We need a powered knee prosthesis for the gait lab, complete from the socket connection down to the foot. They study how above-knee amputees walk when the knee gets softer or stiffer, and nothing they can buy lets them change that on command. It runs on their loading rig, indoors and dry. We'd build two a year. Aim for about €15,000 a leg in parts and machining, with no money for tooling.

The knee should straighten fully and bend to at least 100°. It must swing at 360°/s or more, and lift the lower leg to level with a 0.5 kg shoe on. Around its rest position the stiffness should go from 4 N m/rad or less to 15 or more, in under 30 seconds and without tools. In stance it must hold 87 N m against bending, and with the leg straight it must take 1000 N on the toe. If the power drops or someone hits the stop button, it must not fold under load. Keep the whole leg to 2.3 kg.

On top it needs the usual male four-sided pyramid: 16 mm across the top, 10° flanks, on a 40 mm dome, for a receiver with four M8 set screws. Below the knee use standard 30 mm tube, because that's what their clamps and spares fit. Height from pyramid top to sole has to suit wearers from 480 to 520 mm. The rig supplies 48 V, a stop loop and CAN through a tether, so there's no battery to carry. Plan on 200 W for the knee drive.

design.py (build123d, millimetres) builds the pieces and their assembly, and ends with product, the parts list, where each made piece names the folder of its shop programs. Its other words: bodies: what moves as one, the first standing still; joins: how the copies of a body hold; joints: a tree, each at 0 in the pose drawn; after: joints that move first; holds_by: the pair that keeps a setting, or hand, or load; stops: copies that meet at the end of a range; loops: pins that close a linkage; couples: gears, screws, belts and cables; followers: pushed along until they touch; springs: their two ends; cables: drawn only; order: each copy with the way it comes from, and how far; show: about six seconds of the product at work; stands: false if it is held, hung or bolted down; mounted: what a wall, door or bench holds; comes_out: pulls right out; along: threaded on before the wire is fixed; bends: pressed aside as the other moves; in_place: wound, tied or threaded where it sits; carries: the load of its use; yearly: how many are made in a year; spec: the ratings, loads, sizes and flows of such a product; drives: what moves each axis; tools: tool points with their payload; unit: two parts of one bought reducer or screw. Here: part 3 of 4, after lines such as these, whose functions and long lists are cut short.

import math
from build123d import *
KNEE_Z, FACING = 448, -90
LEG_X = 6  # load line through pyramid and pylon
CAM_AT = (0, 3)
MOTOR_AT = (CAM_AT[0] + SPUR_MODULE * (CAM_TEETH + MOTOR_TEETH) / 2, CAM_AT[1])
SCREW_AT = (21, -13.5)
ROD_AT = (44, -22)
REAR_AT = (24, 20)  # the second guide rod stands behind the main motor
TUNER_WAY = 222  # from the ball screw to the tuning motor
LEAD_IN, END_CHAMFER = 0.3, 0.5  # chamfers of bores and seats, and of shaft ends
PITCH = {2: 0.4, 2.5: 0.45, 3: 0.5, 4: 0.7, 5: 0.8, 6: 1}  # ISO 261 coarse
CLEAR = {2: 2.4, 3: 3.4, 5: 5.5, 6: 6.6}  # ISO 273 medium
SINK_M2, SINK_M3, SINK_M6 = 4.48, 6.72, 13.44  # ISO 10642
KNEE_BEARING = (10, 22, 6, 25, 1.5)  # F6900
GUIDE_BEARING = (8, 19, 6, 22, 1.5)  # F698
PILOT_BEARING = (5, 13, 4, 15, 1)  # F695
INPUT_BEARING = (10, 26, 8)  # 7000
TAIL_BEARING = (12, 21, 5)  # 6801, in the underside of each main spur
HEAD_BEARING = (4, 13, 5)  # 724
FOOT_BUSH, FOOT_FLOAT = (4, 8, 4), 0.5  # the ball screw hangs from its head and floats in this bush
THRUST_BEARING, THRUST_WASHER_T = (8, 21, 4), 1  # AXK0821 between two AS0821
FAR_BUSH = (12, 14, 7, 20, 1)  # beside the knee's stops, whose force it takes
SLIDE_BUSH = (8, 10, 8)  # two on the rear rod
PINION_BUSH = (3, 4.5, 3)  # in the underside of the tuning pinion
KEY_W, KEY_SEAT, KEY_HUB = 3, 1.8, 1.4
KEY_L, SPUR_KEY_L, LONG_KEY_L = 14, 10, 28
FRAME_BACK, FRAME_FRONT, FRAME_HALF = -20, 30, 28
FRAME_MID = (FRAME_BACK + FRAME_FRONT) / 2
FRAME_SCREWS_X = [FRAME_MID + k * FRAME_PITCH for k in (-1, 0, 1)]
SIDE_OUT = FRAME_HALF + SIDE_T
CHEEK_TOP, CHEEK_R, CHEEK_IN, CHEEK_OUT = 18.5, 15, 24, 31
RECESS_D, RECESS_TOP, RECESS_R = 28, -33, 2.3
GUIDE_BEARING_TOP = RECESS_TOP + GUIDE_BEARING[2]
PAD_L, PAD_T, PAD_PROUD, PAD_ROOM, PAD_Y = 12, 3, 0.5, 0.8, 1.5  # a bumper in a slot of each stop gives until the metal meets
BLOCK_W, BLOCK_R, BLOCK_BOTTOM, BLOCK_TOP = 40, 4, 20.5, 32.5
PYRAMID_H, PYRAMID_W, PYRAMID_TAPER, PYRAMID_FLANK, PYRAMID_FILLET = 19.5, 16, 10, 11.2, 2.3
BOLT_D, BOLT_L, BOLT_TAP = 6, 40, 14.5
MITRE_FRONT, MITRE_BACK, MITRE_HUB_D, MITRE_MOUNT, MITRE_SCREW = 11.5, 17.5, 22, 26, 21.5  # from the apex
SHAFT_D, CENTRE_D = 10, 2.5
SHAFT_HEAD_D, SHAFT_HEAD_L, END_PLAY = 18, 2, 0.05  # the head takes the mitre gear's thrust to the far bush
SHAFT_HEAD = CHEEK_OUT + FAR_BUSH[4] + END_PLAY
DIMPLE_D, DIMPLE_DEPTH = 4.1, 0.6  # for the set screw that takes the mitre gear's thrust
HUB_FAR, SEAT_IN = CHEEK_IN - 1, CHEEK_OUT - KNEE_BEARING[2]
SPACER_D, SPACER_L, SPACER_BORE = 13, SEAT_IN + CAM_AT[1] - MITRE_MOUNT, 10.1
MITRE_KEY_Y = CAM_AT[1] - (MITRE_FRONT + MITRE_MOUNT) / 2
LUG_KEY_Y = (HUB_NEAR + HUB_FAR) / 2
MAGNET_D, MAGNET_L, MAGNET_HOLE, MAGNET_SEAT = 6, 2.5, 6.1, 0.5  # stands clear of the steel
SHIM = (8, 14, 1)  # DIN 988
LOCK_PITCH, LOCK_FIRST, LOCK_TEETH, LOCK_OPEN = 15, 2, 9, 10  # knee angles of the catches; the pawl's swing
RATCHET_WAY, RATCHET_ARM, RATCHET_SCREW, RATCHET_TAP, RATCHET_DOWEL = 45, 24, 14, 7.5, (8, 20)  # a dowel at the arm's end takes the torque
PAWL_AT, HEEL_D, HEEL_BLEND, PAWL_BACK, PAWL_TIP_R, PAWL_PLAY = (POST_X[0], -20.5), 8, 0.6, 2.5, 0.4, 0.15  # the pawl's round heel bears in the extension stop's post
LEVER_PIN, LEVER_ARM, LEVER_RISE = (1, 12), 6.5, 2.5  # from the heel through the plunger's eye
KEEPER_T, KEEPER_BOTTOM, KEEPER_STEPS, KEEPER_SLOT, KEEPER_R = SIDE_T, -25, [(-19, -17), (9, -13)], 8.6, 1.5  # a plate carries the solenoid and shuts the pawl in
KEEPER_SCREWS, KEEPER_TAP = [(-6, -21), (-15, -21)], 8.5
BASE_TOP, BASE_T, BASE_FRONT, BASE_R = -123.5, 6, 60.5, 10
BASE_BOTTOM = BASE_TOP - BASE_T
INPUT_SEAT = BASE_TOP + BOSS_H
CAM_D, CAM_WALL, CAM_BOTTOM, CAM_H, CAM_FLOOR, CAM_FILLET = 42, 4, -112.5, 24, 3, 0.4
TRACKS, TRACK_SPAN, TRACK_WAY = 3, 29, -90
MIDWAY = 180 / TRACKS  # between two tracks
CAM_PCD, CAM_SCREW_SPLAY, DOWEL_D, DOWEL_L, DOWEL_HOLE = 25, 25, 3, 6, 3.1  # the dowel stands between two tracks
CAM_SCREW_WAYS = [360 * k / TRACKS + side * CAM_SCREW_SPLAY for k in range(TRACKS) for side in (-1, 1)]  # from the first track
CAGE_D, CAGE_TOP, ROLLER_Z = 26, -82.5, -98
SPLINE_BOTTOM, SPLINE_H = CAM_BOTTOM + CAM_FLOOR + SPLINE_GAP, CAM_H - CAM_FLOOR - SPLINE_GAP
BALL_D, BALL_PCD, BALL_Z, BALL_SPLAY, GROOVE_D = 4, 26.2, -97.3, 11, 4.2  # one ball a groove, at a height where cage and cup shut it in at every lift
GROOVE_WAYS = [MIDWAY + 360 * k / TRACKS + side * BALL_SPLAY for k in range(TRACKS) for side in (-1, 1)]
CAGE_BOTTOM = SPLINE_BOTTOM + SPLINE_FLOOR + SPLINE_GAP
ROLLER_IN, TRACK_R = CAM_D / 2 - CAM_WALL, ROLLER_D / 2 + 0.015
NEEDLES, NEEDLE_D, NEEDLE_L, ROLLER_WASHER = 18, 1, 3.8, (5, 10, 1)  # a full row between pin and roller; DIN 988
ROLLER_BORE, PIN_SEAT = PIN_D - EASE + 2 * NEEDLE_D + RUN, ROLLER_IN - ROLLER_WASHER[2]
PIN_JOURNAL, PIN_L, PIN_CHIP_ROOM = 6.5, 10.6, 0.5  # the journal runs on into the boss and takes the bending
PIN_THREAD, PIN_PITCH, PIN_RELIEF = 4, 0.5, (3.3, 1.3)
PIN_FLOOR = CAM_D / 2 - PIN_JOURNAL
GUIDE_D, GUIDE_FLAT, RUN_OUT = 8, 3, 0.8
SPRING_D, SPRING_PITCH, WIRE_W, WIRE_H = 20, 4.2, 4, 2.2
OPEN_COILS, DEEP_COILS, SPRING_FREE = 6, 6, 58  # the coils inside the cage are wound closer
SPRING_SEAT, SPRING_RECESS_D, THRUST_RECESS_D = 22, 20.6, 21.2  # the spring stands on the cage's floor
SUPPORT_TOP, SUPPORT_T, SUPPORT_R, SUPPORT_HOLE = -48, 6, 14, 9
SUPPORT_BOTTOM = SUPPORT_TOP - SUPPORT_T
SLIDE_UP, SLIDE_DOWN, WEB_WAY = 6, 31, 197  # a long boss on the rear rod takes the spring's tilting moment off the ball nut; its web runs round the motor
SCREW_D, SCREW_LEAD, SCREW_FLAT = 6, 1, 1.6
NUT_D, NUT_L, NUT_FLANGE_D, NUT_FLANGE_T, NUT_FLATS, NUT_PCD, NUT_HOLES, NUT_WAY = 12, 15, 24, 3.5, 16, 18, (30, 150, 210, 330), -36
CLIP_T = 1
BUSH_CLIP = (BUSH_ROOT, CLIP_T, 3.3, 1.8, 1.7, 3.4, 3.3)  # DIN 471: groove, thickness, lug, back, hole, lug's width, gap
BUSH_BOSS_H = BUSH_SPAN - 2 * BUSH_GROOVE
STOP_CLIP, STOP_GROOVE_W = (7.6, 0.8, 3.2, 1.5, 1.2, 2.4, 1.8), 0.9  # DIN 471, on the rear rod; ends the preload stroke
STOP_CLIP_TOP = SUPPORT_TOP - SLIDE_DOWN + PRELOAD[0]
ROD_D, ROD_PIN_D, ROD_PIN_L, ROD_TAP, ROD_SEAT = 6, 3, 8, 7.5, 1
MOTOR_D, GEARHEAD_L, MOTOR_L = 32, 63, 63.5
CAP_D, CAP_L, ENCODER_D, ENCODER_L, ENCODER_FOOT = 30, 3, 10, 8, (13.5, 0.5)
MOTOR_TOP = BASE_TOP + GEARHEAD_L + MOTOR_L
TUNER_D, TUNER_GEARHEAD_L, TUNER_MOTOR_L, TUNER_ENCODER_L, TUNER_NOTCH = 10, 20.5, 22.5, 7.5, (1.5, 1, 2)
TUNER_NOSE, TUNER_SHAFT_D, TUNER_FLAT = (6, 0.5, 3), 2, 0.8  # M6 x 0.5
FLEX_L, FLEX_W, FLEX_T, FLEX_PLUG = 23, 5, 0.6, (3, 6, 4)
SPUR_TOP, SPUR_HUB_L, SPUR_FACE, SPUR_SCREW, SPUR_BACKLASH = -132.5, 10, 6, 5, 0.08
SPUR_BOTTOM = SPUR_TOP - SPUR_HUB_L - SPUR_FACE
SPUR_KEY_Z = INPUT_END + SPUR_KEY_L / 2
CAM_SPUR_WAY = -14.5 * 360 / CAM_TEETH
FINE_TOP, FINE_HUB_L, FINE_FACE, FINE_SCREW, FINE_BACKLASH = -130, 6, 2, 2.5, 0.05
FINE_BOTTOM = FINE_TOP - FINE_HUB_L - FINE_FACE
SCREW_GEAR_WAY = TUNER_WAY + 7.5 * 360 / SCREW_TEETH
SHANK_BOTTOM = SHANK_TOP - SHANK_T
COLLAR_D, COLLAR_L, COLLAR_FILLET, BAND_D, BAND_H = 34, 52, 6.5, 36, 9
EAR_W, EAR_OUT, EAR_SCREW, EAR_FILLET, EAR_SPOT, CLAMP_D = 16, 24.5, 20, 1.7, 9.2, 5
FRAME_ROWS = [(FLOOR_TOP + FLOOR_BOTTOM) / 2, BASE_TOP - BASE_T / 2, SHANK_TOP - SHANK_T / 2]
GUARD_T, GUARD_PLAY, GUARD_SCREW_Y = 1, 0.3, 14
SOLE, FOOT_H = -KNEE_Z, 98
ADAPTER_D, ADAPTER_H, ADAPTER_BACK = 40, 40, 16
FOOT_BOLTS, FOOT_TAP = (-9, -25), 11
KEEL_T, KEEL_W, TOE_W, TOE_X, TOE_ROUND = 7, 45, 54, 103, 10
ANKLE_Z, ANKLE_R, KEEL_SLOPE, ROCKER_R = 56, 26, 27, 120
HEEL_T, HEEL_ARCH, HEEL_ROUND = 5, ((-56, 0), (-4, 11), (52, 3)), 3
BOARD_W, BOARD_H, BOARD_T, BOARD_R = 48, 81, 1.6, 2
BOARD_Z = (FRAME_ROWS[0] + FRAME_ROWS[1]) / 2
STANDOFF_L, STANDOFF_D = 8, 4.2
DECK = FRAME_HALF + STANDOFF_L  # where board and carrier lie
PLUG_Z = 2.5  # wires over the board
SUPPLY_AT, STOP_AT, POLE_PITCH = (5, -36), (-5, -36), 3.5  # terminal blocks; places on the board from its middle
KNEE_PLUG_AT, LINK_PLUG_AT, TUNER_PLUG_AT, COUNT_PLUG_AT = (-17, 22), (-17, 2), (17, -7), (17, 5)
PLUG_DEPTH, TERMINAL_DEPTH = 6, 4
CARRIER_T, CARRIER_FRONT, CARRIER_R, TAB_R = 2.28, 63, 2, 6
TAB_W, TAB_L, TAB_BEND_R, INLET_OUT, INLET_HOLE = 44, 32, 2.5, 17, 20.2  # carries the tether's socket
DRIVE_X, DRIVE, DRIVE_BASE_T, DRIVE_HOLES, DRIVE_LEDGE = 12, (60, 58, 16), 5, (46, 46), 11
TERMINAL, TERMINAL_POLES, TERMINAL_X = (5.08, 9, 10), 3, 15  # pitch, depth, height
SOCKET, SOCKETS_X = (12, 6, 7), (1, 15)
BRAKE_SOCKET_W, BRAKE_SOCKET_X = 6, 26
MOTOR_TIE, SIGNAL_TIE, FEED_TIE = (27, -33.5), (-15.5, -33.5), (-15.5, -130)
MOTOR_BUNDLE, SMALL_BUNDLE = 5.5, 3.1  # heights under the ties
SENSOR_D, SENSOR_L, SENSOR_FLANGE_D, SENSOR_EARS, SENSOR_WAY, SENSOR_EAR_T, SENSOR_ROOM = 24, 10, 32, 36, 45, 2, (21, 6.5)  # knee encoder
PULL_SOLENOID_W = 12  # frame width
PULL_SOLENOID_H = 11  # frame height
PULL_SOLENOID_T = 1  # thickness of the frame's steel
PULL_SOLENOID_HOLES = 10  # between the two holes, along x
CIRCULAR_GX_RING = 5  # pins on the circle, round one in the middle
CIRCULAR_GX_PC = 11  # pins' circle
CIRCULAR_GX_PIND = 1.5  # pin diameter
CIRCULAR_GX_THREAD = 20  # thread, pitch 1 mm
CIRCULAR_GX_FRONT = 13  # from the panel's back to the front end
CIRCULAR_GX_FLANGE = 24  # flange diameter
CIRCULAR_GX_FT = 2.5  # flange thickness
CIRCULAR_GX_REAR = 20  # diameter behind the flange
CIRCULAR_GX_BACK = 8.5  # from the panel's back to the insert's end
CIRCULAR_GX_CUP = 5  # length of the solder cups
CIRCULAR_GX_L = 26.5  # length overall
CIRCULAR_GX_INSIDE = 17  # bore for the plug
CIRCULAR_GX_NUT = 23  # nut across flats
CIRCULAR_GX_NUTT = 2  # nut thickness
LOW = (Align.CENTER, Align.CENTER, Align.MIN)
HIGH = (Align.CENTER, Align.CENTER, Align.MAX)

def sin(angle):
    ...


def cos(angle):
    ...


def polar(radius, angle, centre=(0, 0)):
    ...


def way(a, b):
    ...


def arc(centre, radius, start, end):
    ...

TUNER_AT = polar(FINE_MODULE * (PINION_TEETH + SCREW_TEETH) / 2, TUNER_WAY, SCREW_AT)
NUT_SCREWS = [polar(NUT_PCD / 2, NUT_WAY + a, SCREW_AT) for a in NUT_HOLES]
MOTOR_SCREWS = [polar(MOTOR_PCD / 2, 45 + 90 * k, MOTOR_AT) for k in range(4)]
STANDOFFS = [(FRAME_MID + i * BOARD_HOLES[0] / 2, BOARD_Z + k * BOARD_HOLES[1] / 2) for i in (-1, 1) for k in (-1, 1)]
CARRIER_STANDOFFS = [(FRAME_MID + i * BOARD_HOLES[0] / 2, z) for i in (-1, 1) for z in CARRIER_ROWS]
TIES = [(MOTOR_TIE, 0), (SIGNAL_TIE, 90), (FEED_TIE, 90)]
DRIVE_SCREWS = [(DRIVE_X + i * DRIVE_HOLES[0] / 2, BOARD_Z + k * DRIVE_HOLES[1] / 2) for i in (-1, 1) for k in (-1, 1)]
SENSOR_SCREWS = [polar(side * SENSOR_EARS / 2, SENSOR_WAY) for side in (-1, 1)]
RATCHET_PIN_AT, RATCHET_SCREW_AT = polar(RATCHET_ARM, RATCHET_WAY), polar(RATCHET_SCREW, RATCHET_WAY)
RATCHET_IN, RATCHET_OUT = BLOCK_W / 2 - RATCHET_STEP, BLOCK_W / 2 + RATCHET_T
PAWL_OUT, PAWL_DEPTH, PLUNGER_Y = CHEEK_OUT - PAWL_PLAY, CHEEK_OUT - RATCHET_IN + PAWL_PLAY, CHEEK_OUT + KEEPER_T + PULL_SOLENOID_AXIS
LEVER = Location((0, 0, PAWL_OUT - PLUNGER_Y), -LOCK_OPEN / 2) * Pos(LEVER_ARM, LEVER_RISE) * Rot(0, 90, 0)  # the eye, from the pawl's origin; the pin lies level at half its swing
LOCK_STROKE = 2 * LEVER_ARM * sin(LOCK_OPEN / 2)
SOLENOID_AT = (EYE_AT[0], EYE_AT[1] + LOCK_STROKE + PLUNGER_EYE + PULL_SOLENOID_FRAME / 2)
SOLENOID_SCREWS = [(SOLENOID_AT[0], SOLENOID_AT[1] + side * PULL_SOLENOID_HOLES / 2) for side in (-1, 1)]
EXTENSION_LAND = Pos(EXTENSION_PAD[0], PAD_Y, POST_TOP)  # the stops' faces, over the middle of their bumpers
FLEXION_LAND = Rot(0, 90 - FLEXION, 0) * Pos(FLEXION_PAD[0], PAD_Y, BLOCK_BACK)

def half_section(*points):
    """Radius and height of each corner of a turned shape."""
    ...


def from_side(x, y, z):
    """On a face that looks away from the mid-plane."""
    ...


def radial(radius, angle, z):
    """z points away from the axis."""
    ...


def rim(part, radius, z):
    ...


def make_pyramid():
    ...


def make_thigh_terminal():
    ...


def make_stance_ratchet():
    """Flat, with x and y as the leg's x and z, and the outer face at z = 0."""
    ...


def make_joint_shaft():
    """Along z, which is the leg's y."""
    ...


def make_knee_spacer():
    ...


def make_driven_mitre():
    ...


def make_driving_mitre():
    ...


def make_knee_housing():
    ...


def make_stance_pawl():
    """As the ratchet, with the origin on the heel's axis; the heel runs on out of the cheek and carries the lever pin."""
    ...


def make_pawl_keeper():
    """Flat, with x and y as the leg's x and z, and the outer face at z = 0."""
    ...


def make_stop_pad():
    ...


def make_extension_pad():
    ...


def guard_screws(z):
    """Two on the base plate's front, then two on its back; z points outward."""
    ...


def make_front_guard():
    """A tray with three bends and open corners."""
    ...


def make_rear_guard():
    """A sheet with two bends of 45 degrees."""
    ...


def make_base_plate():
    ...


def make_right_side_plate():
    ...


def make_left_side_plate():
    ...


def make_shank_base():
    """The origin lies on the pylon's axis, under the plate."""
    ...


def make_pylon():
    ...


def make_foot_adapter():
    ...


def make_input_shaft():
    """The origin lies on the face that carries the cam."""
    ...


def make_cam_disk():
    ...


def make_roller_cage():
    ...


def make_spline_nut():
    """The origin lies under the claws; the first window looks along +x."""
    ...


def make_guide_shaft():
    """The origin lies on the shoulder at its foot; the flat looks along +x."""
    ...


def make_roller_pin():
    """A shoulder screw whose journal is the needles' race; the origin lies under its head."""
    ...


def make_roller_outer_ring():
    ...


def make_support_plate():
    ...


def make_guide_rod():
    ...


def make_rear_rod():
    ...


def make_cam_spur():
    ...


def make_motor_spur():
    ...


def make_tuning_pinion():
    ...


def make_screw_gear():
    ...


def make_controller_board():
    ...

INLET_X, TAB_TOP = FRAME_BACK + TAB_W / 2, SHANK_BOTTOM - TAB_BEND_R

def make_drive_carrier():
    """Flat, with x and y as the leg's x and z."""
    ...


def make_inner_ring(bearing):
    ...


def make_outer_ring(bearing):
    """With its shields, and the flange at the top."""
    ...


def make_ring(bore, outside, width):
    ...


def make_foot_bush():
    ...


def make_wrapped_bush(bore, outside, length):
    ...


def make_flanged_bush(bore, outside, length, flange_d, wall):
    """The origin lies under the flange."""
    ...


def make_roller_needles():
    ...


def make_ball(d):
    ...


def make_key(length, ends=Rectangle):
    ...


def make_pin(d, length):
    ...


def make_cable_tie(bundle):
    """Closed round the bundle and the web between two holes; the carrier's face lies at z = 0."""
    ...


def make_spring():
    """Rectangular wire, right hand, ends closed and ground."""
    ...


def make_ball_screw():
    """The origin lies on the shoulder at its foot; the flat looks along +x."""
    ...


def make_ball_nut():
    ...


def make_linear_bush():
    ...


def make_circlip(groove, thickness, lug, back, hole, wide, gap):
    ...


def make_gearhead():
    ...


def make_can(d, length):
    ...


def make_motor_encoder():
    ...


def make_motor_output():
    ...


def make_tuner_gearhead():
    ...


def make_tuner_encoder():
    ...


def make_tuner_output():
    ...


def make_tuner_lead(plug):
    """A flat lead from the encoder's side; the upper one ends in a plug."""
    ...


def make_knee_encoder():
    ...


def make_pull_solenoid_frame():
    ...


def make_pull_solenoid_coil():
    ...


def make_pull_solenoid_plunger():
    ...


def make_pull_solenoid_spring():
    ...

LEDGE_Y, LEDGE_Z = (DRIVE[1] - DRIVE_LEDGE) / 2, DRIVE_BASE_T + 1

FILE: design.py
def make_servo_drive():
    """Base and cover; the connectors stand on ledges along its upper and lower edges."""
    with BuildPart() as drive:
        with BuildSketch():
            RectangleRounded(*DRIVE[:2], 2)
        extrude(amount=DRIVE[2])
        with Locations((0, LEDGE_Y, LEDGE_Z), (0, -LEDGE_Y, LEDGE_Z)):
            Box(DRIVE[0], DRIVE_LEDGE, DRIVE[2], align=LOW, mode=Mode.SUBTRACT)
        with Locations((0, 0, DRIVE[2])):  # cooling fins
            with GridLocations(6, 0, 9, 1):
                Box(3, DRIVE[1], 3, align=HIGH, mode=Mode.SUBTRACT)
        with GridLocations(*DRIVE_HOLES, 2, 2):
            Hole(1.5, DRIVE_BASE_T)
    return drive.part


def make_drive_terminal():
    pitch, depth, height = TERMINAL
    with BuildPart() as terminal:
        Box(pitch * TERMINAL_POLES, depth, height, align=LOW)
        chamfer(terminal.edges().filter_by(Axis.X).group_by(Axis.Z)[-1], 1.5)
        with Locations((0, 0, height), from_side(0, depth / 2, height / 3)):  # screws and wire entries
            with GridLocations(pitch, 0, TERMINAL_POLES, 1):
                Cylinder(1.7, 2, align=HIGH, mode=Mode.SUBTRACT)
    return terminal.part


def make_drive_socket(width=SOCKET[0]):
    with BuildPart() as socket:
        Box(width, *SOCKET[1:], align=LOW)
        with Locations((0, SOCKET[1] / 2, SOCKET[2])):  # key
            Box(3, 2, SOCKET[2] / 2, align=HIGH, mode=Mode.SUBTRACT)
    return socket.part


GX_PINS = [(0, 0), *[polar(CIRCULAR_GX_PC / 2, 90 + (k + 0.5) * 360 / CIRCULAR_GX_RING) for k in range(CIRCULAR_GX_RING)]]

def make_circular_gx_shell():
    with BuildPart() as shell:
        with BuildSketch(Plane.XY.offset(-CIRCULAR_GX_BACK)):
            Circle(CIRCULAR_GX_REAR / 2)
        extrude(amount=CIRCULAR_GX_BACK)
        with BuildSketch(Plane.XY.offset(-CIRCULAR_GX_FT)):
            Circle(CIRCULAR_GX_FLANGE / 2)
        extrude(amount=CIRCULAR_GX_FT)
        with BuildSketch():
            Circle(CIRCULAR_GX_THREAD / 2)
        extrude(amount=CIRCULAR_GX_FRONT)
        chamfer(shell.faces().sort_by(Axis.Z)[-1].edges(), 0.4)
        Cylinder(CIRCULAR_GX_INSIDE / 2, 3 * CIRCULAR_GX_L, mode=Mode.SUBTRACT)
        with Locations((0, CIRCULAR_GX_INSIDE / 2, 0)):  # the slot for the plug's key
            Box(2.2, 1.2, CIRCULAR_GX_FRONT + 1, align=(Align.CENTER, Align.CENTER, Align.MIN), mode=Mode.SUBTRACT)
    return shell.part


def make_circular_gx_insert():
    with BuildPart() as insert:
        with Locations((0, 0, -CIRCULAR_GX_BACK)):
            Cylinder(CIRCULAR_GX_INSIDE / 2, CIRCULAR_GX_BACK + 1, align=LOW)
        with Locations(*GX_PINS):
            Cylinder(CIRCULAR_GX_PIND / 2 + 0.03, 3 * CIRCULAR_GX_L, mode=Mode.SUBTRACT)
    return insert.part


def make_circular_gx_pins():
    with BuildPart() as pins:
        with BuildSketch(Plane.XY.offset(-CIRCULAR_GX_BACK - CIRCULAR_GX_CUP)):
            with Locations(*GX_PINS):
                Circle(CIRCULAR_GX_PIND / 2)
        extrude(amount=CIRCULAR_GX_L - 2)
        chamfer(pins.faces().group_by(Axis.Z)[-1].edges(), 0.2 * CIRCULAR_GX_PIND)
        with BuildSketch(Plane.XY.offset(-CIRCULAR_GX_BACK - CIRCULAR_GX_CUP)):  # hollow ends for the solder
            with Locations(*GX_PINS):
                Circle(0.32 * CIRCULAR_GX_PIND)
        extrude(amount=CIRCULAR_GX_CUP - 0.5, mode=Mode.SUBTRACT)
    return pins.part


def make_circular_gx_nut():
    with BuildPart() as nut:
        with BuildSketch(Plane.XY.offset(2)):
            RegularPolygon(CIRCULAR_GX_NUT / 2, 6, major_radius=False)
            Circle(CIRCULAR_GX_THREAD / 2 + 0.04, mode=Mode.SUBTRACT)
        extrude(amount=CIRCULAR_GX_NUTT)
    return nut.part


KEEL_X = LEG_X - ADAPTER_BACK
ANKLE_AT = (KEEL_X + ANKLE_R, ANKLE_Z)
ANKLE_END = polar(ANKLE_R, 270 - KEEL_SLOPE, ANKLE_AT)
ROCKER_RUN = (ANKLE_END[1] - KEEL_T - ROCKER_R * (1 - cos(KEEL_SLOPE))) / sin(KEEL_SLOPE)
ROCKER_AT = polar(ROCKER_R, 90 - KEEL_SLOPE, polar(ROCKER_RUN, -KEEL_SLOPE, ANKLE_END))
FOOT_SCREWS = [radial(KEEL_T - KEEL_X, 180, FOOT_H + z) for z in FOOT_BOLTS]


def keel_profile():
    with BuildSketch(Plane.XZ) as side:
        with BuildLine():
            for t in (0, KEEL_T):
                Line((KEEL_X - t, FOOT_H), (KEEL_X - t, ANKLE_Z))
                arc(ANKLE_AT, ANKLE_R + t, 180, 270 - KEEL_SLOPE)
                Line(polar(ANKLE_R + t, 270 - KEEL_SLOPE, ANKLE_AT), polar(ROCKER_R + t, 270 - KEEL_SLOPE, ROCKER_AT))
                arc(ROCKER_AT, ROCKER_R + t, 270 - KEEL_SLOPE, 270)
                Line((ROCKER_AT[0], KEEL_T - t), (TOE_X + 1, KEEL_T - t))
            Line((KEEL_X, FOOT_H), (KEEL_X - KEEL_T, FOOT_H))
            Line((TOE_X + 1, 0), (TOE_X + 1, KEEL_T))
        make_face()
    return side.sketch


def foot_plan():
    heel, toe = HEEL_ARCH[0][0], TOE_X - TOE_ROUND
    with BuildSketch() as plan:
        with BuildLine():
            for side in (-1, 1):
                Polyline((heel + HEEL_ROUND, side * KEEL_W / 2), (0, side * KEEL_W / 2), (toe, side * TOE_W / 2))
            ThreePointArc((toe, -TOE_W / 2), (TOE_X, 0), (toe, TOE_W / 2))
            ThreePointArc((heel + HEEL_ROUND, -KEEL_W / 2), (heel + 0.5, 0), (heel + HEEL_ROUND, KEEL_W / 2))
        make_face()
    return plan.sketch


def make_foot_keel():
    with BuildPart() as keel:
        extrude(keel_profile(), amount=TOE_W, both=True)
        extrude(Pos(0, 0, -1) * foot_plan(), amount=FOOT_H + 2, dir=(0, 0, 1), mode=Mode.INTERSECT)
        with Locations(*FOOT_SCREWS):
            Hole(CLEAR[6] / 2, KEEL_T)
    return keel.part


def make_foot_heel():
    with BuildPart() as heel:
        with BuildSketch(Plane.XZ):
            with BuildLine():
                upper = [(x, z + HEEL_T) for x, z in HEEL_ARCH]
                ThreePointArc(*HEEL_ARCH)
                ThreePointArc(*upper)
                Line(HEEL_ARCH[0], upper[0])
                Line(HEEL_ARCH[2], upper[2])
            make_face()
        extrude(amount=TOE_W, both=True)
        extrude(foot_plan(), amount=FOOT_H, dir=(0, 0, 1), mode=Mode.INTERSECT)
        extrude(keel_profile(), amount=TOE_W, both=True, mode=Mode.SUBTRACT)
    return heel.part


# Screws: head diameter, head height and key size
CAP = {3: (5.5, 3, 2.5), 5: (8.5, 5, 4)}  # ISO 4762
LOW_CAP, ROD_SCREW_L = {3: (5.5, 2, 2)}, 10  # DIN 7984
BUTTON = {3: (5.7, 1.65, 2), 6: (10.5, 3.3, 4)}  # ISO 7380
SET_KEY = {2: 0.9, 4: 2}  # ISO 4026


def hexagon(across, z):
    with BuildSketch(Plane.XY.offset(z)) as socket:
        RegularPolygon(across / 2, 6, major_radius=False)
    return socket.sketch


def make_cap_screw(d, length, heads=CAP):
    head, height, key = heads[d]
    with BuildPart() as screw:
        Cylinder(head / 2, height, align=LOW)
        Cylinder(d / 2, length, align=HIGH)
        chamfer(rim(screw, head / 2, height) + rim(screw, d / 2, -length), d / 10)
        extrude(hexagon(key, height), amount=-0.55 * height, mode=Mode.SUBTRACT)
    return screw.part


def make_button_screw(d, length):
    head, height, key = BUTTON[d]
    with BuildPart() as screw:
        with BuildSketch(Plane.XZ):
            with BuildLine():
                Polyline((0.65 * key, height), (0, height), (0, -length), (0.4 * d, -length), (d / 2, 0.1 * d - length), (d / 2, 0), (head / 2, 0), (head / 2, 0.15 * height))
                RadiusArc((head / 2, 0.15 * height), (0.65 * key, height), -0.6 * head)
            make_face()
        revolve(axis=Axis.Z)
        extrude(hexagon(key, height), amount=-0.6 * height, mode=Mode.SUBTRACT)
    return screw.part


def make_countersunk_screw(head, d, length, key):
    with BuildPart() as screw:
        revolve(half_section((0, 0), (head / 2, 0), (d / 2, (d - head) / 2), (d / 2, 0.1 * d - length), (0.4 * d, -length), (0, -length)), Axis.Z)
        extrude(hexagon(key, 0), amount=-0.44 * d, mode=Mode.SUBTRACT)
    return screw.part


def make_set_screw(d, length):
    with BuildPart() as screw:
        Cylinder(d / 2, length, align=HIGH)
        chamfer(rim(screw, d / 2, -length), 0.15 * d)
        extrude(hexagon(SET_KEY[d], 0), amount=-d / 2, mode=Mode.SUBTRACT)
    return screw.part


def make_standoff():
    with BuildPart() as standoff:
        Cylinder(STANDOFF_D / 2, STANDOFF_L, align=LOW)
        Hole(1.5)
    return standoff.part


KNEE = Location((0, 0, KNEE_Z), (0, 0, FACING))


def at(xy, z, turn=0):
    return KNEE * Location((*xy, z), (0, 0, turn))


def beside(x, y, z):
    """On a side of the leg: z points outward and y upward."""
    return KNEE * Plane((x, y, z), x_dir=(-1 if y > 0 else 1, 0, 0), z_dir=(0, y, 0)).location


def upright(y, place=(0, 0)):
    """For a flat piece whose x and y are the leg's x and z."""
    return at((place[0], y), place[1]) * Rot(90, 0, 0)


FLIP = Rot(180, 0, 0)
PAWL = upright(PAWL_OUT, PAWL_AT)
LOCK_SOLENOID = beside(SOLENOID_AT[0], CHEEK_OUT + KEEPER_T, SOLENOID_AT[1]) * Rot(0, 0, -90)
SHAFT = KNEE * Rot(-90, 0, 0)
CAGE = at(CAM_AT, CAGE_BOTTOM, TRACK_WAY)
FOOT = at((0, 0), SOLE)
CARRIER_Y = DECK + CARRIER_T
DRIVE_AT = beside(DRIVE_X, CARRIER_Y, BOARD_Z)
INLET_AT = (INLET_X, CARRIER_Y + INLET_OUT)
INLET = at(INLET_AT, TAB_TOP) * FLIP
ROLLER_WAYS = [TRACK_WAY + 360 * k / TRACKS for k in range(TRACKS)]
KEY_FLOOR = SHAFT_D / 2 - KEY_SEAT
TUNER_TOP = BASE_TOP + TUNER_GEARHEAD_L + TUNER_MOTOR_L + TUNER_ENCODER_L

if __name__ == "__main__":
    rings = {b: (make_inner_ring(b), make_outer_ring(b)) for b in (KNEE_BEARING, GUIDE_BEARING, PILOT_BEARING, INPUT_BEARING, TAIL_BEARING, HEAD_BEARING)}
    tie, clip, spur_key, slide_bush = make_cable_tie(SMALL_BUNDLE), make_circlip(*BUSH_CLIP), make_key(SPUR_KEY_L), make_wrapped_bush(*SLIDE_BUSH)
    roller_pin, roller, needles, roller_washer = make_roller_pin(), make_roller_outer_ring(), make_roller_needles(), make_ring(*ROLLER_WASHER)
    m3_cap, m3_button, foot_screw, spline_ball = make_cap_screw(3, 8), make_button_screw(3, 6), make_button_screw(6, 16), make_ball(BALL_D)
    rod_screw, terminal = make_cap_screw(3, ROD_SCREW_L, LOW_CAP), make_drive_terminal()
    cam_screw, motor_screw, solenoid_screw = make_countersunk_screw(SINK_M3, 3, 6, 2), make_countersunk_screw(SINK_M3, 3, 10, 2), make_countersunk_screw(SINK_M2, 2, 4, 1.3)
    hub_screw, fine_screw, standoff, socket = make_set_screw(4, 6), make_set_screw(2, 2.5), make_standoff(), make_drive_socket()
    rollers = lambda radius: [at(CAM_AT, 0) * radial(radius, a, ROLLER_Z) for a in ROLLER_WAYS]
    assembly = Compound(children=[
        KNEE * make_thigh_terminal(),  # Thigh terminal-1
        at((LEG_X, 0), BLOCK_TOP) * make_pyramid(),  # Pyramid-1
        at((LEG_X, 0), BLOCK_TOP + PYRAMID_H) * make_countersunk_screw(SINK_M6, BOLT_D, BOLT_L, 4),  # Pyramid bolt-1
        SHAFT * make_joint_shaft(),  # Joint shaft-1
        SHAFT * radial(KEY_FLOOR, 0, LUG_KEY_Y) * make_key(LONG_KEY_L, SlotOverall),  # Terminal key-1
        SHAFT * radial(KEY_FLOOR, 90, MITRE_KEY_Y) * make_key(KEY_L),  # Key-1
        SHAFT * Pos(0, 0, SHAFT_HEAD + SHAFT_HEAD_L - MAGNET_SEAT) * make_pin(MAGNET_D, MAGNET_L),  # Encoder magnet-1
        SHAFT * Location((0, 0, CAM_AT[1]), (0, 0, 90)) * make_driven_mitre(),  # Driven mitre gear-1
        beside(0, SPACER_L - SEAT_IN, 0) * make_knee_spacer(),  # Knee spacer-1
        beside(0, -SEAT_IN, 0) * rings[KNEE_BEARING][0],  # Knee bearing inner ring-1
        beside(0, -SEAT_IN, 0) * rings[KNEE_BEARING][1],  # Knee bearing outer ring-1
        beside(0, CHEEK_OUT, 0) * Rot(0, 0, 90) * make_flanged_bush(*FAR_BUSH),  # Far knee bush-1
        KNEE * make_knee_housing(),  # Knee housing-1
        upright(RATCHET_OUT) * make_stance_ratchet(),  # Stance ratchet-1
        upright(RATCHET_OUT, RATCHET_PIN_AT) * make_pin(*RATCHET_DOWEL),  # Ratchet dowel-1
        upright(RATCHET_OUT, RATCHET_SCREW_AT) * FLIP * motor_screw,  # Ratchet screw-1
        PAWL * make_stance_pawl(),  # Stance pawl-1
        PAWL * LEVER * Pos(0, 0, -LEVER_ARM - PAWL_BACK) * make_pin(*LEVER_PIN),  # Pawl pin-1
        upright(CHEEK_OUT + KEEPER_T) * make_pawl_keeper(),  # Pawl keeper-1
        upright(CHEEK_OUT + KEEPER_T - END_CHAMFER, SOLENOID_AT) * make_pin(DOWEL_D, DOWEL_L),  # Keeper dowel-1
        *[beside(x, CHEEK_OUT + KEEPER_T, z) * m3_cap for x, z in KEEPER_SCREWS],  # Keeper screw
        LOCK_SOLENOID * make_pull_solenoid_frame(),  # Solenoid frame-1
        LOCK_SOLENOID * make_pull_solenoid_coil(),  # Solenoid coil-1
        LOCK_SOLENOID * Pos(LOCK_STROKE, 0, 0) * make_pull_solenoid_plunger(),  # Solenoid plunger-1
        LOCK_SOLENOID * make_pull_solenoid_spring(),  # Solenoid spring-1
        *[beside(x, CHEEK_OUT, z) * FLIP * solenoid_screw for x, z in SOLENOID_SCREWS],  # Solenoid screw
        KNEE * EXTENSION_LAND * Pos(0, 0, PAD_PROUD - PAD_T) * make_extension_pad(),  # Extension pad-1
        KNEE * FLEXION_LAND * Pos(0, 0, PAD_PROUD - PAD_T) * make_stop_pad(),  # Stop pad-1
        beside(0, CHEEK_OUT, 0) * Rot(0, 0, -SENSOR_WAY) * make_knee_encoder(),  # Knee encoder-1
        at(CAM_AT, RECESS_TOP) * rings[GUIDE_BEARING][0],  # Guide bearing inner ring-1
        at(CAM_AT, RECESS_TOP) * rings[GUIDE_BEARING][1],  # Guide bearing outer ring-1
        at(CAM_AT, GUIDE_BEARING_TOP) * make_ring(*SHIM),  # Mitre shim-1
        at(CAM_AT, 0, TRACK_WAY) * make_driving_mitre(),  # Driving mitre gear-1
        at(CAM_AT, 0) * radial(GUIDE_FLAT + 6, TRACK_WAY, -MITRE_SCREW) * hub_screw,  # Hub screw-1
        at(CAM_AT, CAM_BOTTOM, TRACK_WAY) * make_guide_shaft(),  # Guide shaft-1
        at(CAM_AT, CAM_BOTTOM - PILOT_BEARING[2]) * rings[PILOT_BEARING][0],  # Pilot bearing inner ring-1
        at(CAM_AT, CAM_BOTTOM - PILOT_BEARING[2]) * rings[PILOT_BEARING][1],  # Pilot bearing outer ring-1
        CAGE * make_roller_cage(),  # Roller cage-1
        at(CAM_AT, SPLINE_BOTTOM, TRACK_WAY) * make_spline_nut(),  # Spline nut-1
        *[at(polar(BALL_PCD / 2, TRACK_WAY + a, CAM_AT), BALL_Z) * spline_ball for a in GROOVE_WAYS],  # Spline ball
        *[place * roller_washer for place in rollers(PIN_SEAT)],  # Roller washer
        *[place * roller_pin for place in rollers(CAM_D / 2)],  # Roller pin
        *[place * needles for place in rollers(ROLLER_IN + CAM_WALL / 2)],  # Roller needles
        *[place * roller for place in rollers(ROLLER_IN + END_PLAY)],  # Roller outer ring
        at(CAM_AT, CAGE_TOP - SPRING_SEAT, 180) * make_spring(),  # Spring-1
        at(CAM_AT, CAM_BOTTOM, TRACK_WAY) * make_cam_disk(),  # Cam disk-1
        at(CAM_AT, CAM_BOTTOM) * make_input_shaft(),  # Input shaft-1
        *[at(polar(CAM_PCD / 2, TRACK_WAY + a, CAM_AT), CAM_BOTTOM + CAM_FLOOR) * cam_screw for a in CAM_SCREW_WAYS],  # Cam screw
        at(polar(CAM_PCD / 2, TRACK_WAY + MIDWAY, CAM_AT), CAM_BOTTOM - DOWEL_L / 2) * make_pin(DOWEL_D, DOWEL_L),  # Cam dowel-1
        at(CAM_AT, INPUT_SEAT - INPUT_BEARING[2]) * rings[INPUT_BEARING][0],  # Input bearing inner ring-1
        at(CAM_AT, INPUT_SEAT - INPUT_BEARING[2]) * rings[INPUT_BEARING][1],  # Input bearing outer ring-1
        at(CAM_AT, SPUR_BOTTOM, CAM_SPUR_WAY) * make_cam_spur(),  # Cam spur-1
        *[at(p, SPUR_BOTTOM) * rings[TAIL_BEARING][0] for p in (CAM_AT, MOTOR_AT)],  # Tail bearing inner ring
        *[at(p, SPUR_BOTTOM) * rings[TAIL_BEARING][1] for p in (CAM_AT, MOTOR_AT)],  # Tail bearing outer ring
        at(CAM_AT, 0) * radial(KEY_FLOOR, CAM_SPUR_WAY, SPUR_KEY_Z) * spur_key,  # Spur key-1
        at(CAM_AT, 0) * radial(KEY_FLOOR + KEY_W + 6, CAM_SPUR_WAY, SPUR_TOP - SPUR_SCREW) * hub_screw,  # Hub screw-2
        at((0, 0), BASE_TOP) * make_base_plate(),  # Base plate-1
        at(MOTOR_AT, BASE_TOP) * make_gearhead(),  # Main gearhead-1
        at(MOTOR_AT, BASE_TOP + GEARHEAD_L) * make_can(MOTOR_D, MOTOR_L),  # Main motor-1
        at(MOTOR_AT, MOTOR_TOP) * make_can(CAP_D, CAP_L),  # Main motor cap-1
        at(MOTOR_AT, MOTOR_TOP + CAP_L) * make_motor_encoder(),  # Main motor encoder-1
        at(MOTOR_AT, BASE_TOP) * make_motor_output(),  # Main output shaft-1
        *[at(p, BASE_BOTTOM) * FLIP * motor_screw for p in MOTOR_SCREWS],  # Motor screw
        at(MOTOR_AT, SPUR_BOTTOM) * make_motor_spur(),  # Motor spur-1
        at(MOTOR_AT, 0) * radial(KEY_FLOOR, 0, SPUR_KEY_Z) * spur_key,  # Spur key-2
        at(MOTOR_AT, 0) * radial(KEY_FLOOR + KEY_W + 6, 0, SPUR_TOP - SPUR_SCREW) * hub_screw,  # Hub screw-3
        SHAFT * radial(SHAFT_D / 2 - DIMPLE_DEPTH + 6, 180, CAM_AT[1] - MITRE_SCREW) * hub_screw,  # Hub screw-4
        at((0, 0), SUPPORT_TOP) * make_support_plate(),  # Support plate-1
        at(CAM_AT, SUPPORT_BOTTOM + THRUST_WASHER_T) * make_ring(*THRUST_BEARING[:2], THRUST_BEARING[2] - THRUST_WASHER_T),  # Thrust bearing race-1
        at(CAM_AT, SUPPORT_BOTTOM) * make_ring(*THRUST_BEARING[:2], THRUST_WASHER_T),  # Thrust bearing washer-1
        at(ROD_AT, SUPPORT_TOP - BUSH_BOSS_H / 2) * make_linear_bush(),  # Linear bush-1
        *[at(ROD_AT, z) * clip for z in (SUPPORT_TOP, SUPPORT_TOP - BUSH_BOSS_H - CLIP_T)],  # Circlip
        at(ROD_AT, BASE_TOP - ROD_SEAT) * make_guide_rod(),  # Guide rod-1
        at(REAR_AT, BASE_TOP - ROD_SEAT) * make_rear_rod(),  # Rear rod-1
        *[at(REAR_AT, SUPPORT_TOP + z, -45) * slide_bush for z in (SLIDE_UP - SLIDE_BUSH[2], -SLIDE_DOWN)],  # Slide bush
        at(REAR_AT, STOP_CLIP_TOP - STOP_CLIP[1], way(MOTOR_AT, REAR_AT)) * make_circlip(*STOP_CLIP),  # Stop clip-1
        *[at(p, BASE_BOTTOM) * FLIP * rod_screw for p in (ROD_AT, REAR_AT)],  # Rod screw
        at(SCREW_AT, BASE_TOP, SCREW_GEAR_WAY) * make_ball_screw(),  # Ball screw-1
        at(SCREW_AT, SUPPORT_TOP, NUT_WAY) * make_ball_nut(),  # Ball nut-1
        *[at(p, SUPPORT_TOP + NUT_FLANGE_T) * m3_cap for p in NUT_SCREWS],  # Nut screw
        at(SCREW_AT, RECESS_TOP) * rings[HEAD_BEARING][0],  # Screw head bearing inner ring-1
        at(SCREW_AT, RECESS_TOP) * rings[HEAD_BEARING][1],  # Screw head bearing outer ring-1
        at(SCREW_AT, BASE_TOP - FOOT_FLOAT - FOOT_BUSH[2]) * make_foot_bush(),  # Screw foot bush-1
        at(SCREW_AT, FINE_BOTTOM, SCREW_GEAR_WAY) * make_screw_gear(),  # Screw gear-1
        at(SCREW_AT, 0) * radial(SCREW_FLAT + 2.5, SCREW_GEAR_WAY, FINE_TOP - FINE_SCREW) * fine_screw,  # Fine hub screw-1
        at(TUNER_AT, FINE_BOTTOM, TUNER_WAY) * make_tuning_pinion(),  # Tuning pinion-1
        at(TUNER_AT, FINE_BOTTOM) * make_wrapped_bush(*PINION_BUSH),  # Pinion bush-1
        at(TUNER_AT, 0) * radial(TUNER_FLAT + 2.5, TUNER_WAY, FINE_TOP - FINE_SCREW) * fine_screw,  # Fine hub screw-2
        at(TUNER_AT, BASE_TOP) * make_tuner_gearhead(),  # Tuning gearhead-1
        at(TUNER_AT, BASE_TOP + TUNER_GEARHEAD_L) * make_can(TUNER_D, TUNER_MOTOR_L),  # Tuning motor-1
        at(TUNER_AT, TUNER_TOP - TUNER_ENCODER_L) * make_tuner_encoder(),  # Tuning encoder-1
        at(TUNER_AT, TUNER_TOP - FLEX_T) * make_tuner_lead(True),  # Tuning encoder lead-1
        at(TUNER_AT, TUNER_TOP - TUNER_ENCODER_L + FLEX_T) * make_tuner_lead(False),  # Tuning motor lead-1
        at(TUNER_AT, BASE_TOP, TUNER_WAY) * make_tuner_output(),  # Tuning output shaft-1
        beside(FRAME_MID, -FRAME_HALF, 0) * make_right_side_plate(),  # Right side plate-1
        beside(FRAME_MID, FRAME_HALF, 0) * make_left_side_plate(),  # Left side plate-1
        *[beside(x, side * SIDE_OUT, z) * m3_button for side in (-1, 1) for z in FRAME_ROWS for x in FRAME_SCREWS_X],  # Frame screw
        *[beside(x, side * FRAME_HALF, z) * standoff for side, places in ((-1, STANDOFFS), (1, CARRIER_STANDOFFS)) for x, z in places],  # Standoff
        *[beside(x, CHEEK_OUT + SENSOR_EAR_T, z) * m3_cap for x, z in SENSOR_SCREWS],  # Encoder screw
        beside(FRAME_MID, -DECK, BOARD_Z) * make_controller_board(),  # Controller board-1
        at((0, CARRIER_Y), 0) * Rot(90, 0, 0) * make_drive_carrier(),  # Drive carrier-1
        *[beside(x, y, z) * m3_button for y, places in ((-DECK - BOARD_T, STANDOFFS), (CARRIER_Y, CARRIER_STANDOFFS)) for x, z in places],  # Deck screw
        beside(MOTOR_TIE[0], CARRIER_Y, MOTOR_TIE[1]) * make_cable_tie(MOTOR_BUNDLE),  # Motor cable tie-1
        *[beside(x, CARRIER_Y, z) * Rot(0, 0, turn) * tie for (x, z), turn in TIES[1:]],  # Cable tie
        DRIVE_AT * make_servo_drive(),  # Servo drive-1
        *[DRIVE_AT * Rot(0, 0, turn) * Pos(-TERMINAL_X, LEDGE_Y, LEDGE_Z) * terminal for turn in (0, 180)],  # Servo drive terminal
        *[DRIVE_AT * Rot(0, 0, turn) * Pos(x, LEDGE_Y, LEDGE_Z) * socket for x, turn in (*[(x, 0) for x in SOCKETS_X], (SOCKETS_X[0], 180))],  # Servo drive socket
        DRIVE_AT * Pos(BRAKE_SOCKET_X, LEDGE_Y, LEDGE_Z) * make_drive_socket(BRAKE_SOCKET_W),  # Servo drive brake socket-1
        INLET * make_circular_gx_shell(),  # Tether socket shell-1
        INLET * make_circular_gx_insert(),  # Tether socket insert-1
        INLET * make_circular_gx_pins(),  # Tether socket pins-1
        INLET * Pos(0, 0, CARRIER_T - 2) * make_circular_gx_nut(),  # Tether socket nut-1
        *[beside(x, DECK, z) * FLIP * m3_button for x, z in DRIVE_SCREWS],  # Drive screw
        at((LEG_X, 0), SHANK_BOTTOM) * make_shank_base(),  # Shank base-1
        at((0, 0), BASE_BOTTOM) * make_front_guard(),  # Front guard-1
        at((0, 0), BASE_BOTTOM) * make_rear_guard(),  # Rear guard-1
        *[at((0, 0), BASE_BOTTOM) * place * Pos(0, 0, GUARD_T) * m3_button for place in guard_screws(BASE_T / 2)],  # Guard screw

        beside(LEG_X + EAR_SCREW, -EAR_W / 2, SHANK_BOTTOM - COLLAR_L + BAND_H / 2) * make_cap_screw(CLAMP_D, EAR_W),  # Clamp screw-1
        at((LEG_X, 0), SOLE + FOOT_H) * make_pylon(),  # Pylon-1
        at((LEG_X, 0), SOLE + FOOT_H) * make_foot_adapter(),  # Foot adapter-1
        FOOT * make_foot_keel(),  # Foot keel-1
        FOOT * make_foot_heel(),  # Foot heel-1
        *[FOOT * place * foot_screw for place in FOOT_SCREWS],  # Foot screw
    ])


def copies(name, count):
    return [f"{name}-{k + 1}" for k in range(count)]


def made(name, material, finish, **more):
    return {name: {"folder": name.lower().replace(" ", "_"), "material": material, "finish": finish, **more}}


def bought(name, sold_as, material, finish, grams, **more):
    return {name: {"bought": sold_as, "material": material, "finish": finish, "grams": grams, **more}}


def bearing(name, sold_as, grams):
    return {**bought(f"{name} inner ring", sold_as, "bearing steel", "ground steel", round(0.3 * grams, 1)),
            **bought(f"{name} outer ring", sold_as, "bearing steel", "ground steel", round(0.7 * grams, 1))}


def wrapped(name, sold_as, grams):
    return bought(name, sold_as, "mild steel strip with sintered bronze and PTFE lining", "tin-plated steel", grams)


def both_rings(name, k=1):
    return [f"{name} inner ring-{k}", f"{name} outer ring-{k}"]


def thread(male, d, pitch, start, end):
    return {"male": male, "d": d, "pitch": pitch, "from": start, "to": end}


def point(xy, z):
    return [round(v, 3) for v in at(xy, z).position]


def put(names, direction=(0, 0, 1), travel=30):
    return {"put": [names] if isinstance(names, str) else names, "from": list(direction), "travel": travel}


def outward(angle):
    return [round(v, 6) for v in (*polar(1, angle + FACING), 0)]


UP, DOWN, NEAR, FAR, BACK = (0, 0, 1), (0, 0, -1), outward(-90), outward(90), outward(180)
ALLOY, STEEL, CASED, NITRIDED = "aluminium 7075-T6", "alloy steel 42CrMo4", "case-hardening steel 16MnCr5", "nitriding steel 31CrMoV9"
LEVER_WAY = [round(v, 6) for v in (*polar(cos(LOCK_OPEN / 2), FACING), -sin(LOCK_OPEN / 2))]
PALE = "#93a0ae anodised"
MAIN_MOTOR = "brushless gear motor 32 mm, 48 V, 200 W, planetary gearhead 89:1 for 8 N m, 12 N m peak and 8000 rpm, Hall sensors and encoder"
TUNING_MOTOR = "dc gear motor 10 mm, 12 V, 1.5 W, planetary gearhead 256:1 for 0.15 N m, encoder for 3.3 V"
BALL_SCREW = "ball screw and nut 6 x 1, ends machined to order, 0.7 kN running, 1.2 kN static"
PULL_SOLENOID = "open-frame pull solenoid 0520, 12 V, 3 W, stroke 4, with return spring"
SERVO_DRIVE = "brushless servo drive 48 V, 10 A, 30 A peak, CAN, safe torque off, dynamic brake of 3 x 6.8 ohm, chopped brake output 1 A with diode"
TETHER = "GX aviation connector, 20 mm panel socket, 6 pins, 250 V, 7 A"
THRUST = "needle thrust bearing AXK0821 with two washers AS0821"
CABLE_TIE = "cable tie 2.5 x 100, nylon, 80 N"
BLADE_FOOT = "carbon blade foot with bonded heel spring"
MAIN_CASE = ["Main gearhead-1", "Main motor-1", "Main motor cap-1", "Main motor encoder-1"]
TUNER_CASE = ["Tuning gearhead-1", "Tuning motor-1", "Tuning encoder-1", "Tuning encoder lead-1", "Tuning motor lead-1"]
DRIVE_PARTS = ["Servo drive-1", *copies("Servo drive terminal", 2), *copies("Servo drive socket", 3), "Servo drive brake socket-1"]
SOLENOID_CASE = ["Solenoid frame-1", "Solenoid coil-1", "Solenoid spring-1"]
SPLINE_BALLS = copies("Spline ball", len(GROOVE_WAYS))
INLET_PARTS = ["Tether socket shell-1", "Tether socket insert-1", "Tether socket pins-1"]
FOOT_PARTS, PADS = ["Foot keel-1", "Foot heel-1"], ["Extension pad-1", "Stop pad-1"]
FRAME_SCREWS, CAM_SCREWS = copies("Frame screw", 18), copies("Cam screw", len(CAM_SCREW_WAYS))
TIE_PARTS = ["Motor cable tie-1", *copies("Cable tie", 2)]


def lead(d, finish, *stations):
    """A cable on the shank: place and direction of each station, in the leg's frame."""
    along = lambda v: [round(c, 3) for c in (Rot(0, 0, FACING) * Pos(Vector(v).normalized())).position]
    return {"d": d, "finish": finish, "through": [["shank", point(p[:2], p[2]), along(v)] for p, v in stations]}


def on_board(place, dx=0, dz=0):
    return FRAME_MID + place[0] + dx, -DECK - BOARD_T - PLUG_Z, BOARD_Z + place[1] + dz


def cup(pin):
    x, y = GX_PINS[pin - 1]
    return INLET_AT[0] + x, INLET_AT[1] - y, TAB_TOP + CIRCULAR_GX_BACK + CIRCULAR_GX_CUP


def tied(tie, along, across, up):
    """A wire's station under a cable tie."""
    x, z = (tie[0] + across, tie[1]) if along[2] else (tie[0], tie[1] + across)
    return (x, CARRIER_Y + up, z), along


RED, BLACK, GREY, REARWARD = "red rubber", "black rubber", "grey rubber", (-1, 0, 0)
WIRE_Y, WIRE_Z = CARRIER_Y + LEDGE_Z + TERMINAL[2] / 3, LEDGE_Y + TERMINAL[1] / 2  # the drive's wire entries
SOCKET_Z = BOARD_Z + LEDGE_Y + SOCKET[1] / 2
PLUS, MINUS = [(DRIVE_X - TERMINAL_X + k * TERMINAL[0], WIRE_Y, BOARD_Z - WIRE_Z) for k in (1, 0)]
FLEX_END = (TUNER_AT[0] + FLEX_L - FLEX_PLUG[0] / 2, TUNER_AT[1] - FLEX_W / 2)
PHASES = [lead(2.4, colour, ((*polar(11, 95 - 30 * k, MOTOR_AT), MOTOR_TOP + CAP_L), UP), ((36 + 5 * k, 29, 22), (-0.2, 1, 0)), ((33 + 3 * k, WIRE_Y - 2, -6), DOWN),
               tied(MOTOR_TIE, DOWN, *place), ((DRIVE_X + TERMINAL_X + (k - 1) * TERMINAL[0], WIRE_Y, BOARD_Z + WIRE_Z), DOWN))
          for k, (colour, place) in enumerate(((RED, (-1.3, 1.25)), (BLACK, (1.3, 1.25)), ("white rubber", (1.6, 3.8))))]
POWER = [lead(2.6, colour, (cup(pin), UP), (pole, UP)) for colour, pin, pole in ((RED, 1, PLUS), (BLACK, 4, MINUS))]
BUS = [lead(1.4, GREY, (cup(pin), UP), ((DRIVE_X + SOCKETS_X[0] + side, WIRE_Y, 2 * BOARD_Z - SOCKET_Z), UP)) for pin, side in ((5, 1), (6, -1))]
FEEDS = [lead(1.4, colour, start, tied(FEED_TIE, REARWARD, 1.5 * k - 2.25, 2.2), ((-29, 29, -135 + 2 * k), (0, -1, 0)), ((-29, -28, -135 + 2 * k), (0, -1, 0)),
              ((-16, -40, -135 + 2 * k), (1, 0, 0)), (on_board(place, side * POLE_PITCH / 2, -TERMINAL_DEPTH), UP))
         for k, (colour, start, place, side) in enumerate(((GREY, (cup(2), UP), STOP_AT, 1), (GREY, (cup(3), UP), STOP_AT, -1),
                                                           (RED, (PLUS, DOWN), SUPPLY_AT, -1), (BLACK, (MINUS, DOWN), SUPPLY_AT, 1)))]
LOCK_LEADS = [lead(1.2, colour, ((SOLENOID_AT[0] - PULL_SOLENOID_W / 2, CHEEK_OUT + KEEPER_T + PULL_SOLENOID_H - 2, SOLENOID_AT[1] - 6.5 + k), (-1, 0, 0)),
                   ((2 - k, WIRE_Y + 2, -26 + k), (-1, 0, -1)), ((DRIVE_X - BRAKE_SOCKET_X - k, WIRE_Y, SOCKET_Z), DOWN)) for k, colour in ((-1, RED), (1, BLACK))]
SIGNALS = [
    lead(3, GREY, ((*MOTOR_AT, MOTOR_TOP + CAP_L + ENCODER_L), UP), ((35, 25, 31), (-0.3, 1, 0)), ((28, WIRE_Y + 4, 0), DOWN), tied(MOTOR_TIE, DOWN, -1.3, 4),
         ((DRIVE_X - SOCKETS_X[0], WIRE_Y, SOCKET_Z), DOWN)),
    lead(3, GREY, ((DRIVE_X - SOCKETS_X[1], WIRE_Y, SOCKET_Z), UP), tied(SIGNAL_TIE, REARWARD, -1.3, 1.55), ((-22, CARRIER_Y + 1.5, -35), (-1, -0.1, -0.1)),
         ((-35, 26, -47), (0, -1, -0.7)), ((-33, -26, -72), (0.1, -1, -0.2)), (on_board(LINK_PLUG_AT, -PLUG_DEPTH), (1, 0, 0))),
    lead(2.5, GREY, ((0, CHEEK_OUT + SENSOR_L - 2, -SENSOR_D / 2), (0, 0.15, -1)), tied(SIGNAL_TIE, REARWARD, 1.5, 1.55), ((-22, CARRIER_Y + 1.5, -32), (-1, -0.1, -0.1)),
         ((-34, 27, -41), (0, -1, -0.6)), ((-30, -28, -54), (0.1, -1, -0.1)), (on_board(KNEE_PLUG_AT, -PLUG_DEPTH), (1, 0, 0))),
    lead(2, GREY, ((*FLEX_END, TUNER_TOP - FLEX_PLUG[2] / 2), (0.3, -1, 0)), ((36, -33, -74), (0, -1, 0)), (on_board(COUNT_PLUG_AT, PLUG_DEPTH), (-1, 0, 0))),
    *[lead(1.2, colour, ((FLEX_END[0] + k, FLEX_END[1], TUNER_TOP - TUNER_ENCODER_L + FLEX_T), (0, -1, 0)), (on_board(TUNER_PLUG_AT, PLUG_DEPTH, -k), (-1, 0, 0)))
      for k, colour in ((-1, RED), (1, BLACK))],
]

product = {
    "name": "Variable stiffness knee prosthesis",
    "yearly": 2,
    "pieces": {
        **made("Pyramid", STEEL, "#86587a phosphated steel"),
        **made("Thigh terminal", ALLOY, PALE),
        **made("Joint shaft", STEEL, "bright steel"),
        **made("Knee spacer", "stainless steel 303", "stainless steel"),
        **made("Knee housing", ALLOY, "#5d6165 anodised"),
        **made("Stop pad", "rubber", "black rubber"),  # polyurethane of 90 Shore A
        **made("Extension pad", "rubber", "black rubber"),  # of the same sheet
        **made("Stance ratchet", STEEL, "phosphated steel"),
        **made("Stance pawl", STEEL, "phosphated steel"),
        **made("Pawl keeper", "aluminium 6061-T6", "black anodised"),
        **made("Guide shaft", STEEL, "ground steel"),
        **made("Spline nut", NITRIDED, "#86587a phosphated steel"),
        **made("Roller cage", NITRIDED, "#86587a phosphated steel",
               threads=[thread(False, PIN_THREAD, PIN_PITCH, *[[*polar(r, 360 * k / TRACKS), ROLLER_Z - CAGE_BOTTOM] for r in (PIN_FLOOR, SPRING_RECESS_D / 2)]) for k in range(TRACKS)]),
        **made("Roller pin", CASED, "bright steel", threads=[thread(True, PIN_THREAD, PIN_PITCH, [0, 0, -PIN_L], [0, 0, -PIN_JOURNAL - PIN_RELIEF[1]])]),
        **made("Roller outer ring", "bearing steel 100Cr6", "ground steel"),
        **made("Cam disk", CASED, "#6f806d phosphated steel"),
        **made("Input shaft", STEEL, "#5a8068 phosphated steel"),
        **made("Cam spur", STEEL, "#8e8e8e phosphated steel"),
        **made("Motor spur", STEEL, "#8f6f0a zinc steel"),
        **made("Base plate", ALLOY, "#93360a anodised"),
        **made("Support plate", ALLOY, "#668a05 anodised"),
        **made("Guide rod", "hardened shaft steel", "ground steel"),
        **made("Rear rod", "hardened shaft steel", "ground steel"),
        **made("Screw gear", ALLOY, "#2a7f82 anodised"),
        **made("Tuning pinion", ALLOY, "#86587a anodised"),
        **made("Right side plate", "aluminium 6061-T6", PALE),
        **made("Left side plate", "aluminium 6061-T6", PALE),
        **made("Shank base", ALLOY, PALE),
        **made("Pylon", ALLOY, PALE),
        **made("Foot adapter", ALLOY, "#8d908f anodised"),
        **made("Drive carrier", "aluminium 5052-H32", "black anodised"),
        **made("Front guard", "aluminium 5052-H32", "black anodised"),
        **made("Rear guard", "aluminium 5052-H32", "black anodised"),
        **made("Controller board", "FR4", "green"),
        **bought("Driving mitre gear", "mitre gear module 1.5, 20 teeth, case-hardened, D bore 8", CASED, "#4d7360 steel", 45,
                 threads=[thread(False, 4, PITCH[4], [MITRE_HUB_D / 2, 0, -MITRE_SCREW], [GUIDE_FLAT, 0, -MITRE_SCREW])]),
        **bought("Driven mitre gear", "mitre gear module 1.5, 20 teeth, case-hardened, bore 10 with keyway", CASED, "#8c5250 steel", 42,
                 threads=[thread(False, 4, PITCH[4], [0, MITRE_HUB_D / 2, -MITRE_SCREW], [0, SHAFT_D / 2, -MITRE_SCREW])]),
        # Knee and guide bearings only rock, and have no cage but a full row of balls
        **bearing("Knee bearing", "flanged ball bearing F6900ZZ 10 x 22 x 6, full complement, 2.1 kN static", 12),
        **bearing("Guide bearing", "flanged ball bearing F698ZZ 8 x 19 x 6, full complement, 1.5 kN static", 9),
        **bearing("Pilot bearing", "flanged ball bearing F695ZZ 5 x 13 x 4", 2.7),
        **bearing("Input bearing", "angular contact ball bearing 7000 10 x 26 x 8", 19),
        **bearing("Tail bearing", "ball bearing 6801ZZ 12 x 21 x 5", 6),
        **bearing("Screw head bearing", "angular contact ball bearing 724 4 x 13 x 5, 30 degrees, 1.5 kN static thrust", 3.1),
        **bought("Screw foot bush", "plain bush 4 x 8 x 4, sintered bronze, oil filled", "sintered bronze", "bronze", 1),
        **wrapped("Far knee bush", "flanged composite bush 12 x 14 x 7, flange 20", 3.35),  # 10 kN at rest
        **wrapped("Slide bush", "wrapped composite bush 8 x 10 x 8", 1.7),
        **wrapped("Pinion bush", "wrapped composite bush 3 x 4.5 x 3", 0.2),
        **bought("Roller needles", f"set of {NEEDLES} needle rollers {NEEDLE_D} x {NEEDLE_L}, DIN 5402, grade G2", "bearing steel", "ground steel", 0.4),  # 2.3 kN static, by ISO 76
        **bought("Roller washer", "shim ring 5 x 10 x 1, hardened steel, DIN 988", "steel", "bright steel", 0.5),
        **bought("Thrust bearing race", THRUST, "bearing steel", "ground steel", 4),
        **bought("Thrust bearing washer", THRUST, "bearing steel", "ground steel", 2),
        **bought("Mitre shim", "shim ring 8 x 14 x 1, steel, DIN 988", "steel", "bright steel", 0.8),
        **bought("Key", "square-ended parallel key DIN6885 B 3 x 3 x 14, steel C45", "steel C45", "bright steel", 1),
        **bought("Spur key", "square-ended parallel key DIN6885 B 3 x 3 x 10, steel C45", "steel C45", "bright steel", 0.7),
        **bought("Terminal key", "parallel key DIN6885 A 3 x 3 x 28, steel C45", "steel C45", "bright steel", 1.9),
        **bought("Ratchet dowel", "hardened dowel pin 8 m6 x 20, steel, ISO 8734", "steel", "ground steel", 7.8),
        **bought("Pawl pin", "hardened dowel pin 1 m6 x 12, steel, ISO 8734", "steel", "ground steel", 0.07),
        **bought("Solenoid frame", PULL_SOLENOID, "zinc steel", "zinc steel", 4.52,
                 threads=[thread(False, 2, PITCH[2], *[[side * PULL_SOLENOID_HOLES / 2, 0, z] for z in (0, PULL_SOLENOID_T)]) for side in (-1, 1)]),
        **bought("Solenoid coil", PULL_SOLENOID, "copper wire", "black tape", 5.72),
        **bought("Solenoid plunger", PULL_SOLENOID, "nickel-plated steel", "steel", 2.15),
        **bought("Solenoid spring", PULL_SOLENOID, "spring steel", "steel", 0.057, flexible=True),
        **bought("Spring", f"compression spring of rectangular wire {WIRE_W} x {WIRE_H}, outside {SPRING_D}, free length {SPRING_FREE}, 19 N/mm, chrome-silicon valve spring wire, shot peened and set, wound to order",
                 "spring steel", "#8794a3 steel", 45),
        **bought("Ball screw", BALL_SCREW, "bearing steel", "#97780a steel", 20, threads=[thread(True, SCREW_D, SCREW_LEAD, [0, 0, 0], [0, 0, RECESS_TOP - BASE_TOP])]),
        **bought("Ball nut", BALL_SCREW, "bearing steel", "#8c99a8 steel", 14, threads=[thread(False, SCREW_D, SCREW_LEAD, [0, 0, NUT_FLANGE_T], [0, 0, NUT_FLANGE_T - NUT_L])]),
        **bought("Linear bush", "linear plain bush 6 x 12 x 19, PTFE lined", "steel and PTFE", "ground steel", 8),
        **bought("Circlip", "shaft circlip DIN 471 12 x 1, groove 11.5 x 1.1", "spring steel", "bright steel", 0.5, flexible=True),
        **bought("Stop clip", "shaft circlip DIN 471 8 x 0.8, groove 7.6 x 0.9", "spring steel", "bright steel", 0.2, flexible=True),
        **bought("Rod screw", "low head cap screw DIN 7984 M3 x 10, class 8.8", "steel", "zinc steel", 0.8, threads=[thread(True, 3, PITCH[3], [0, 0, 0], [0, 0, -ROD_SCREW_L])]),
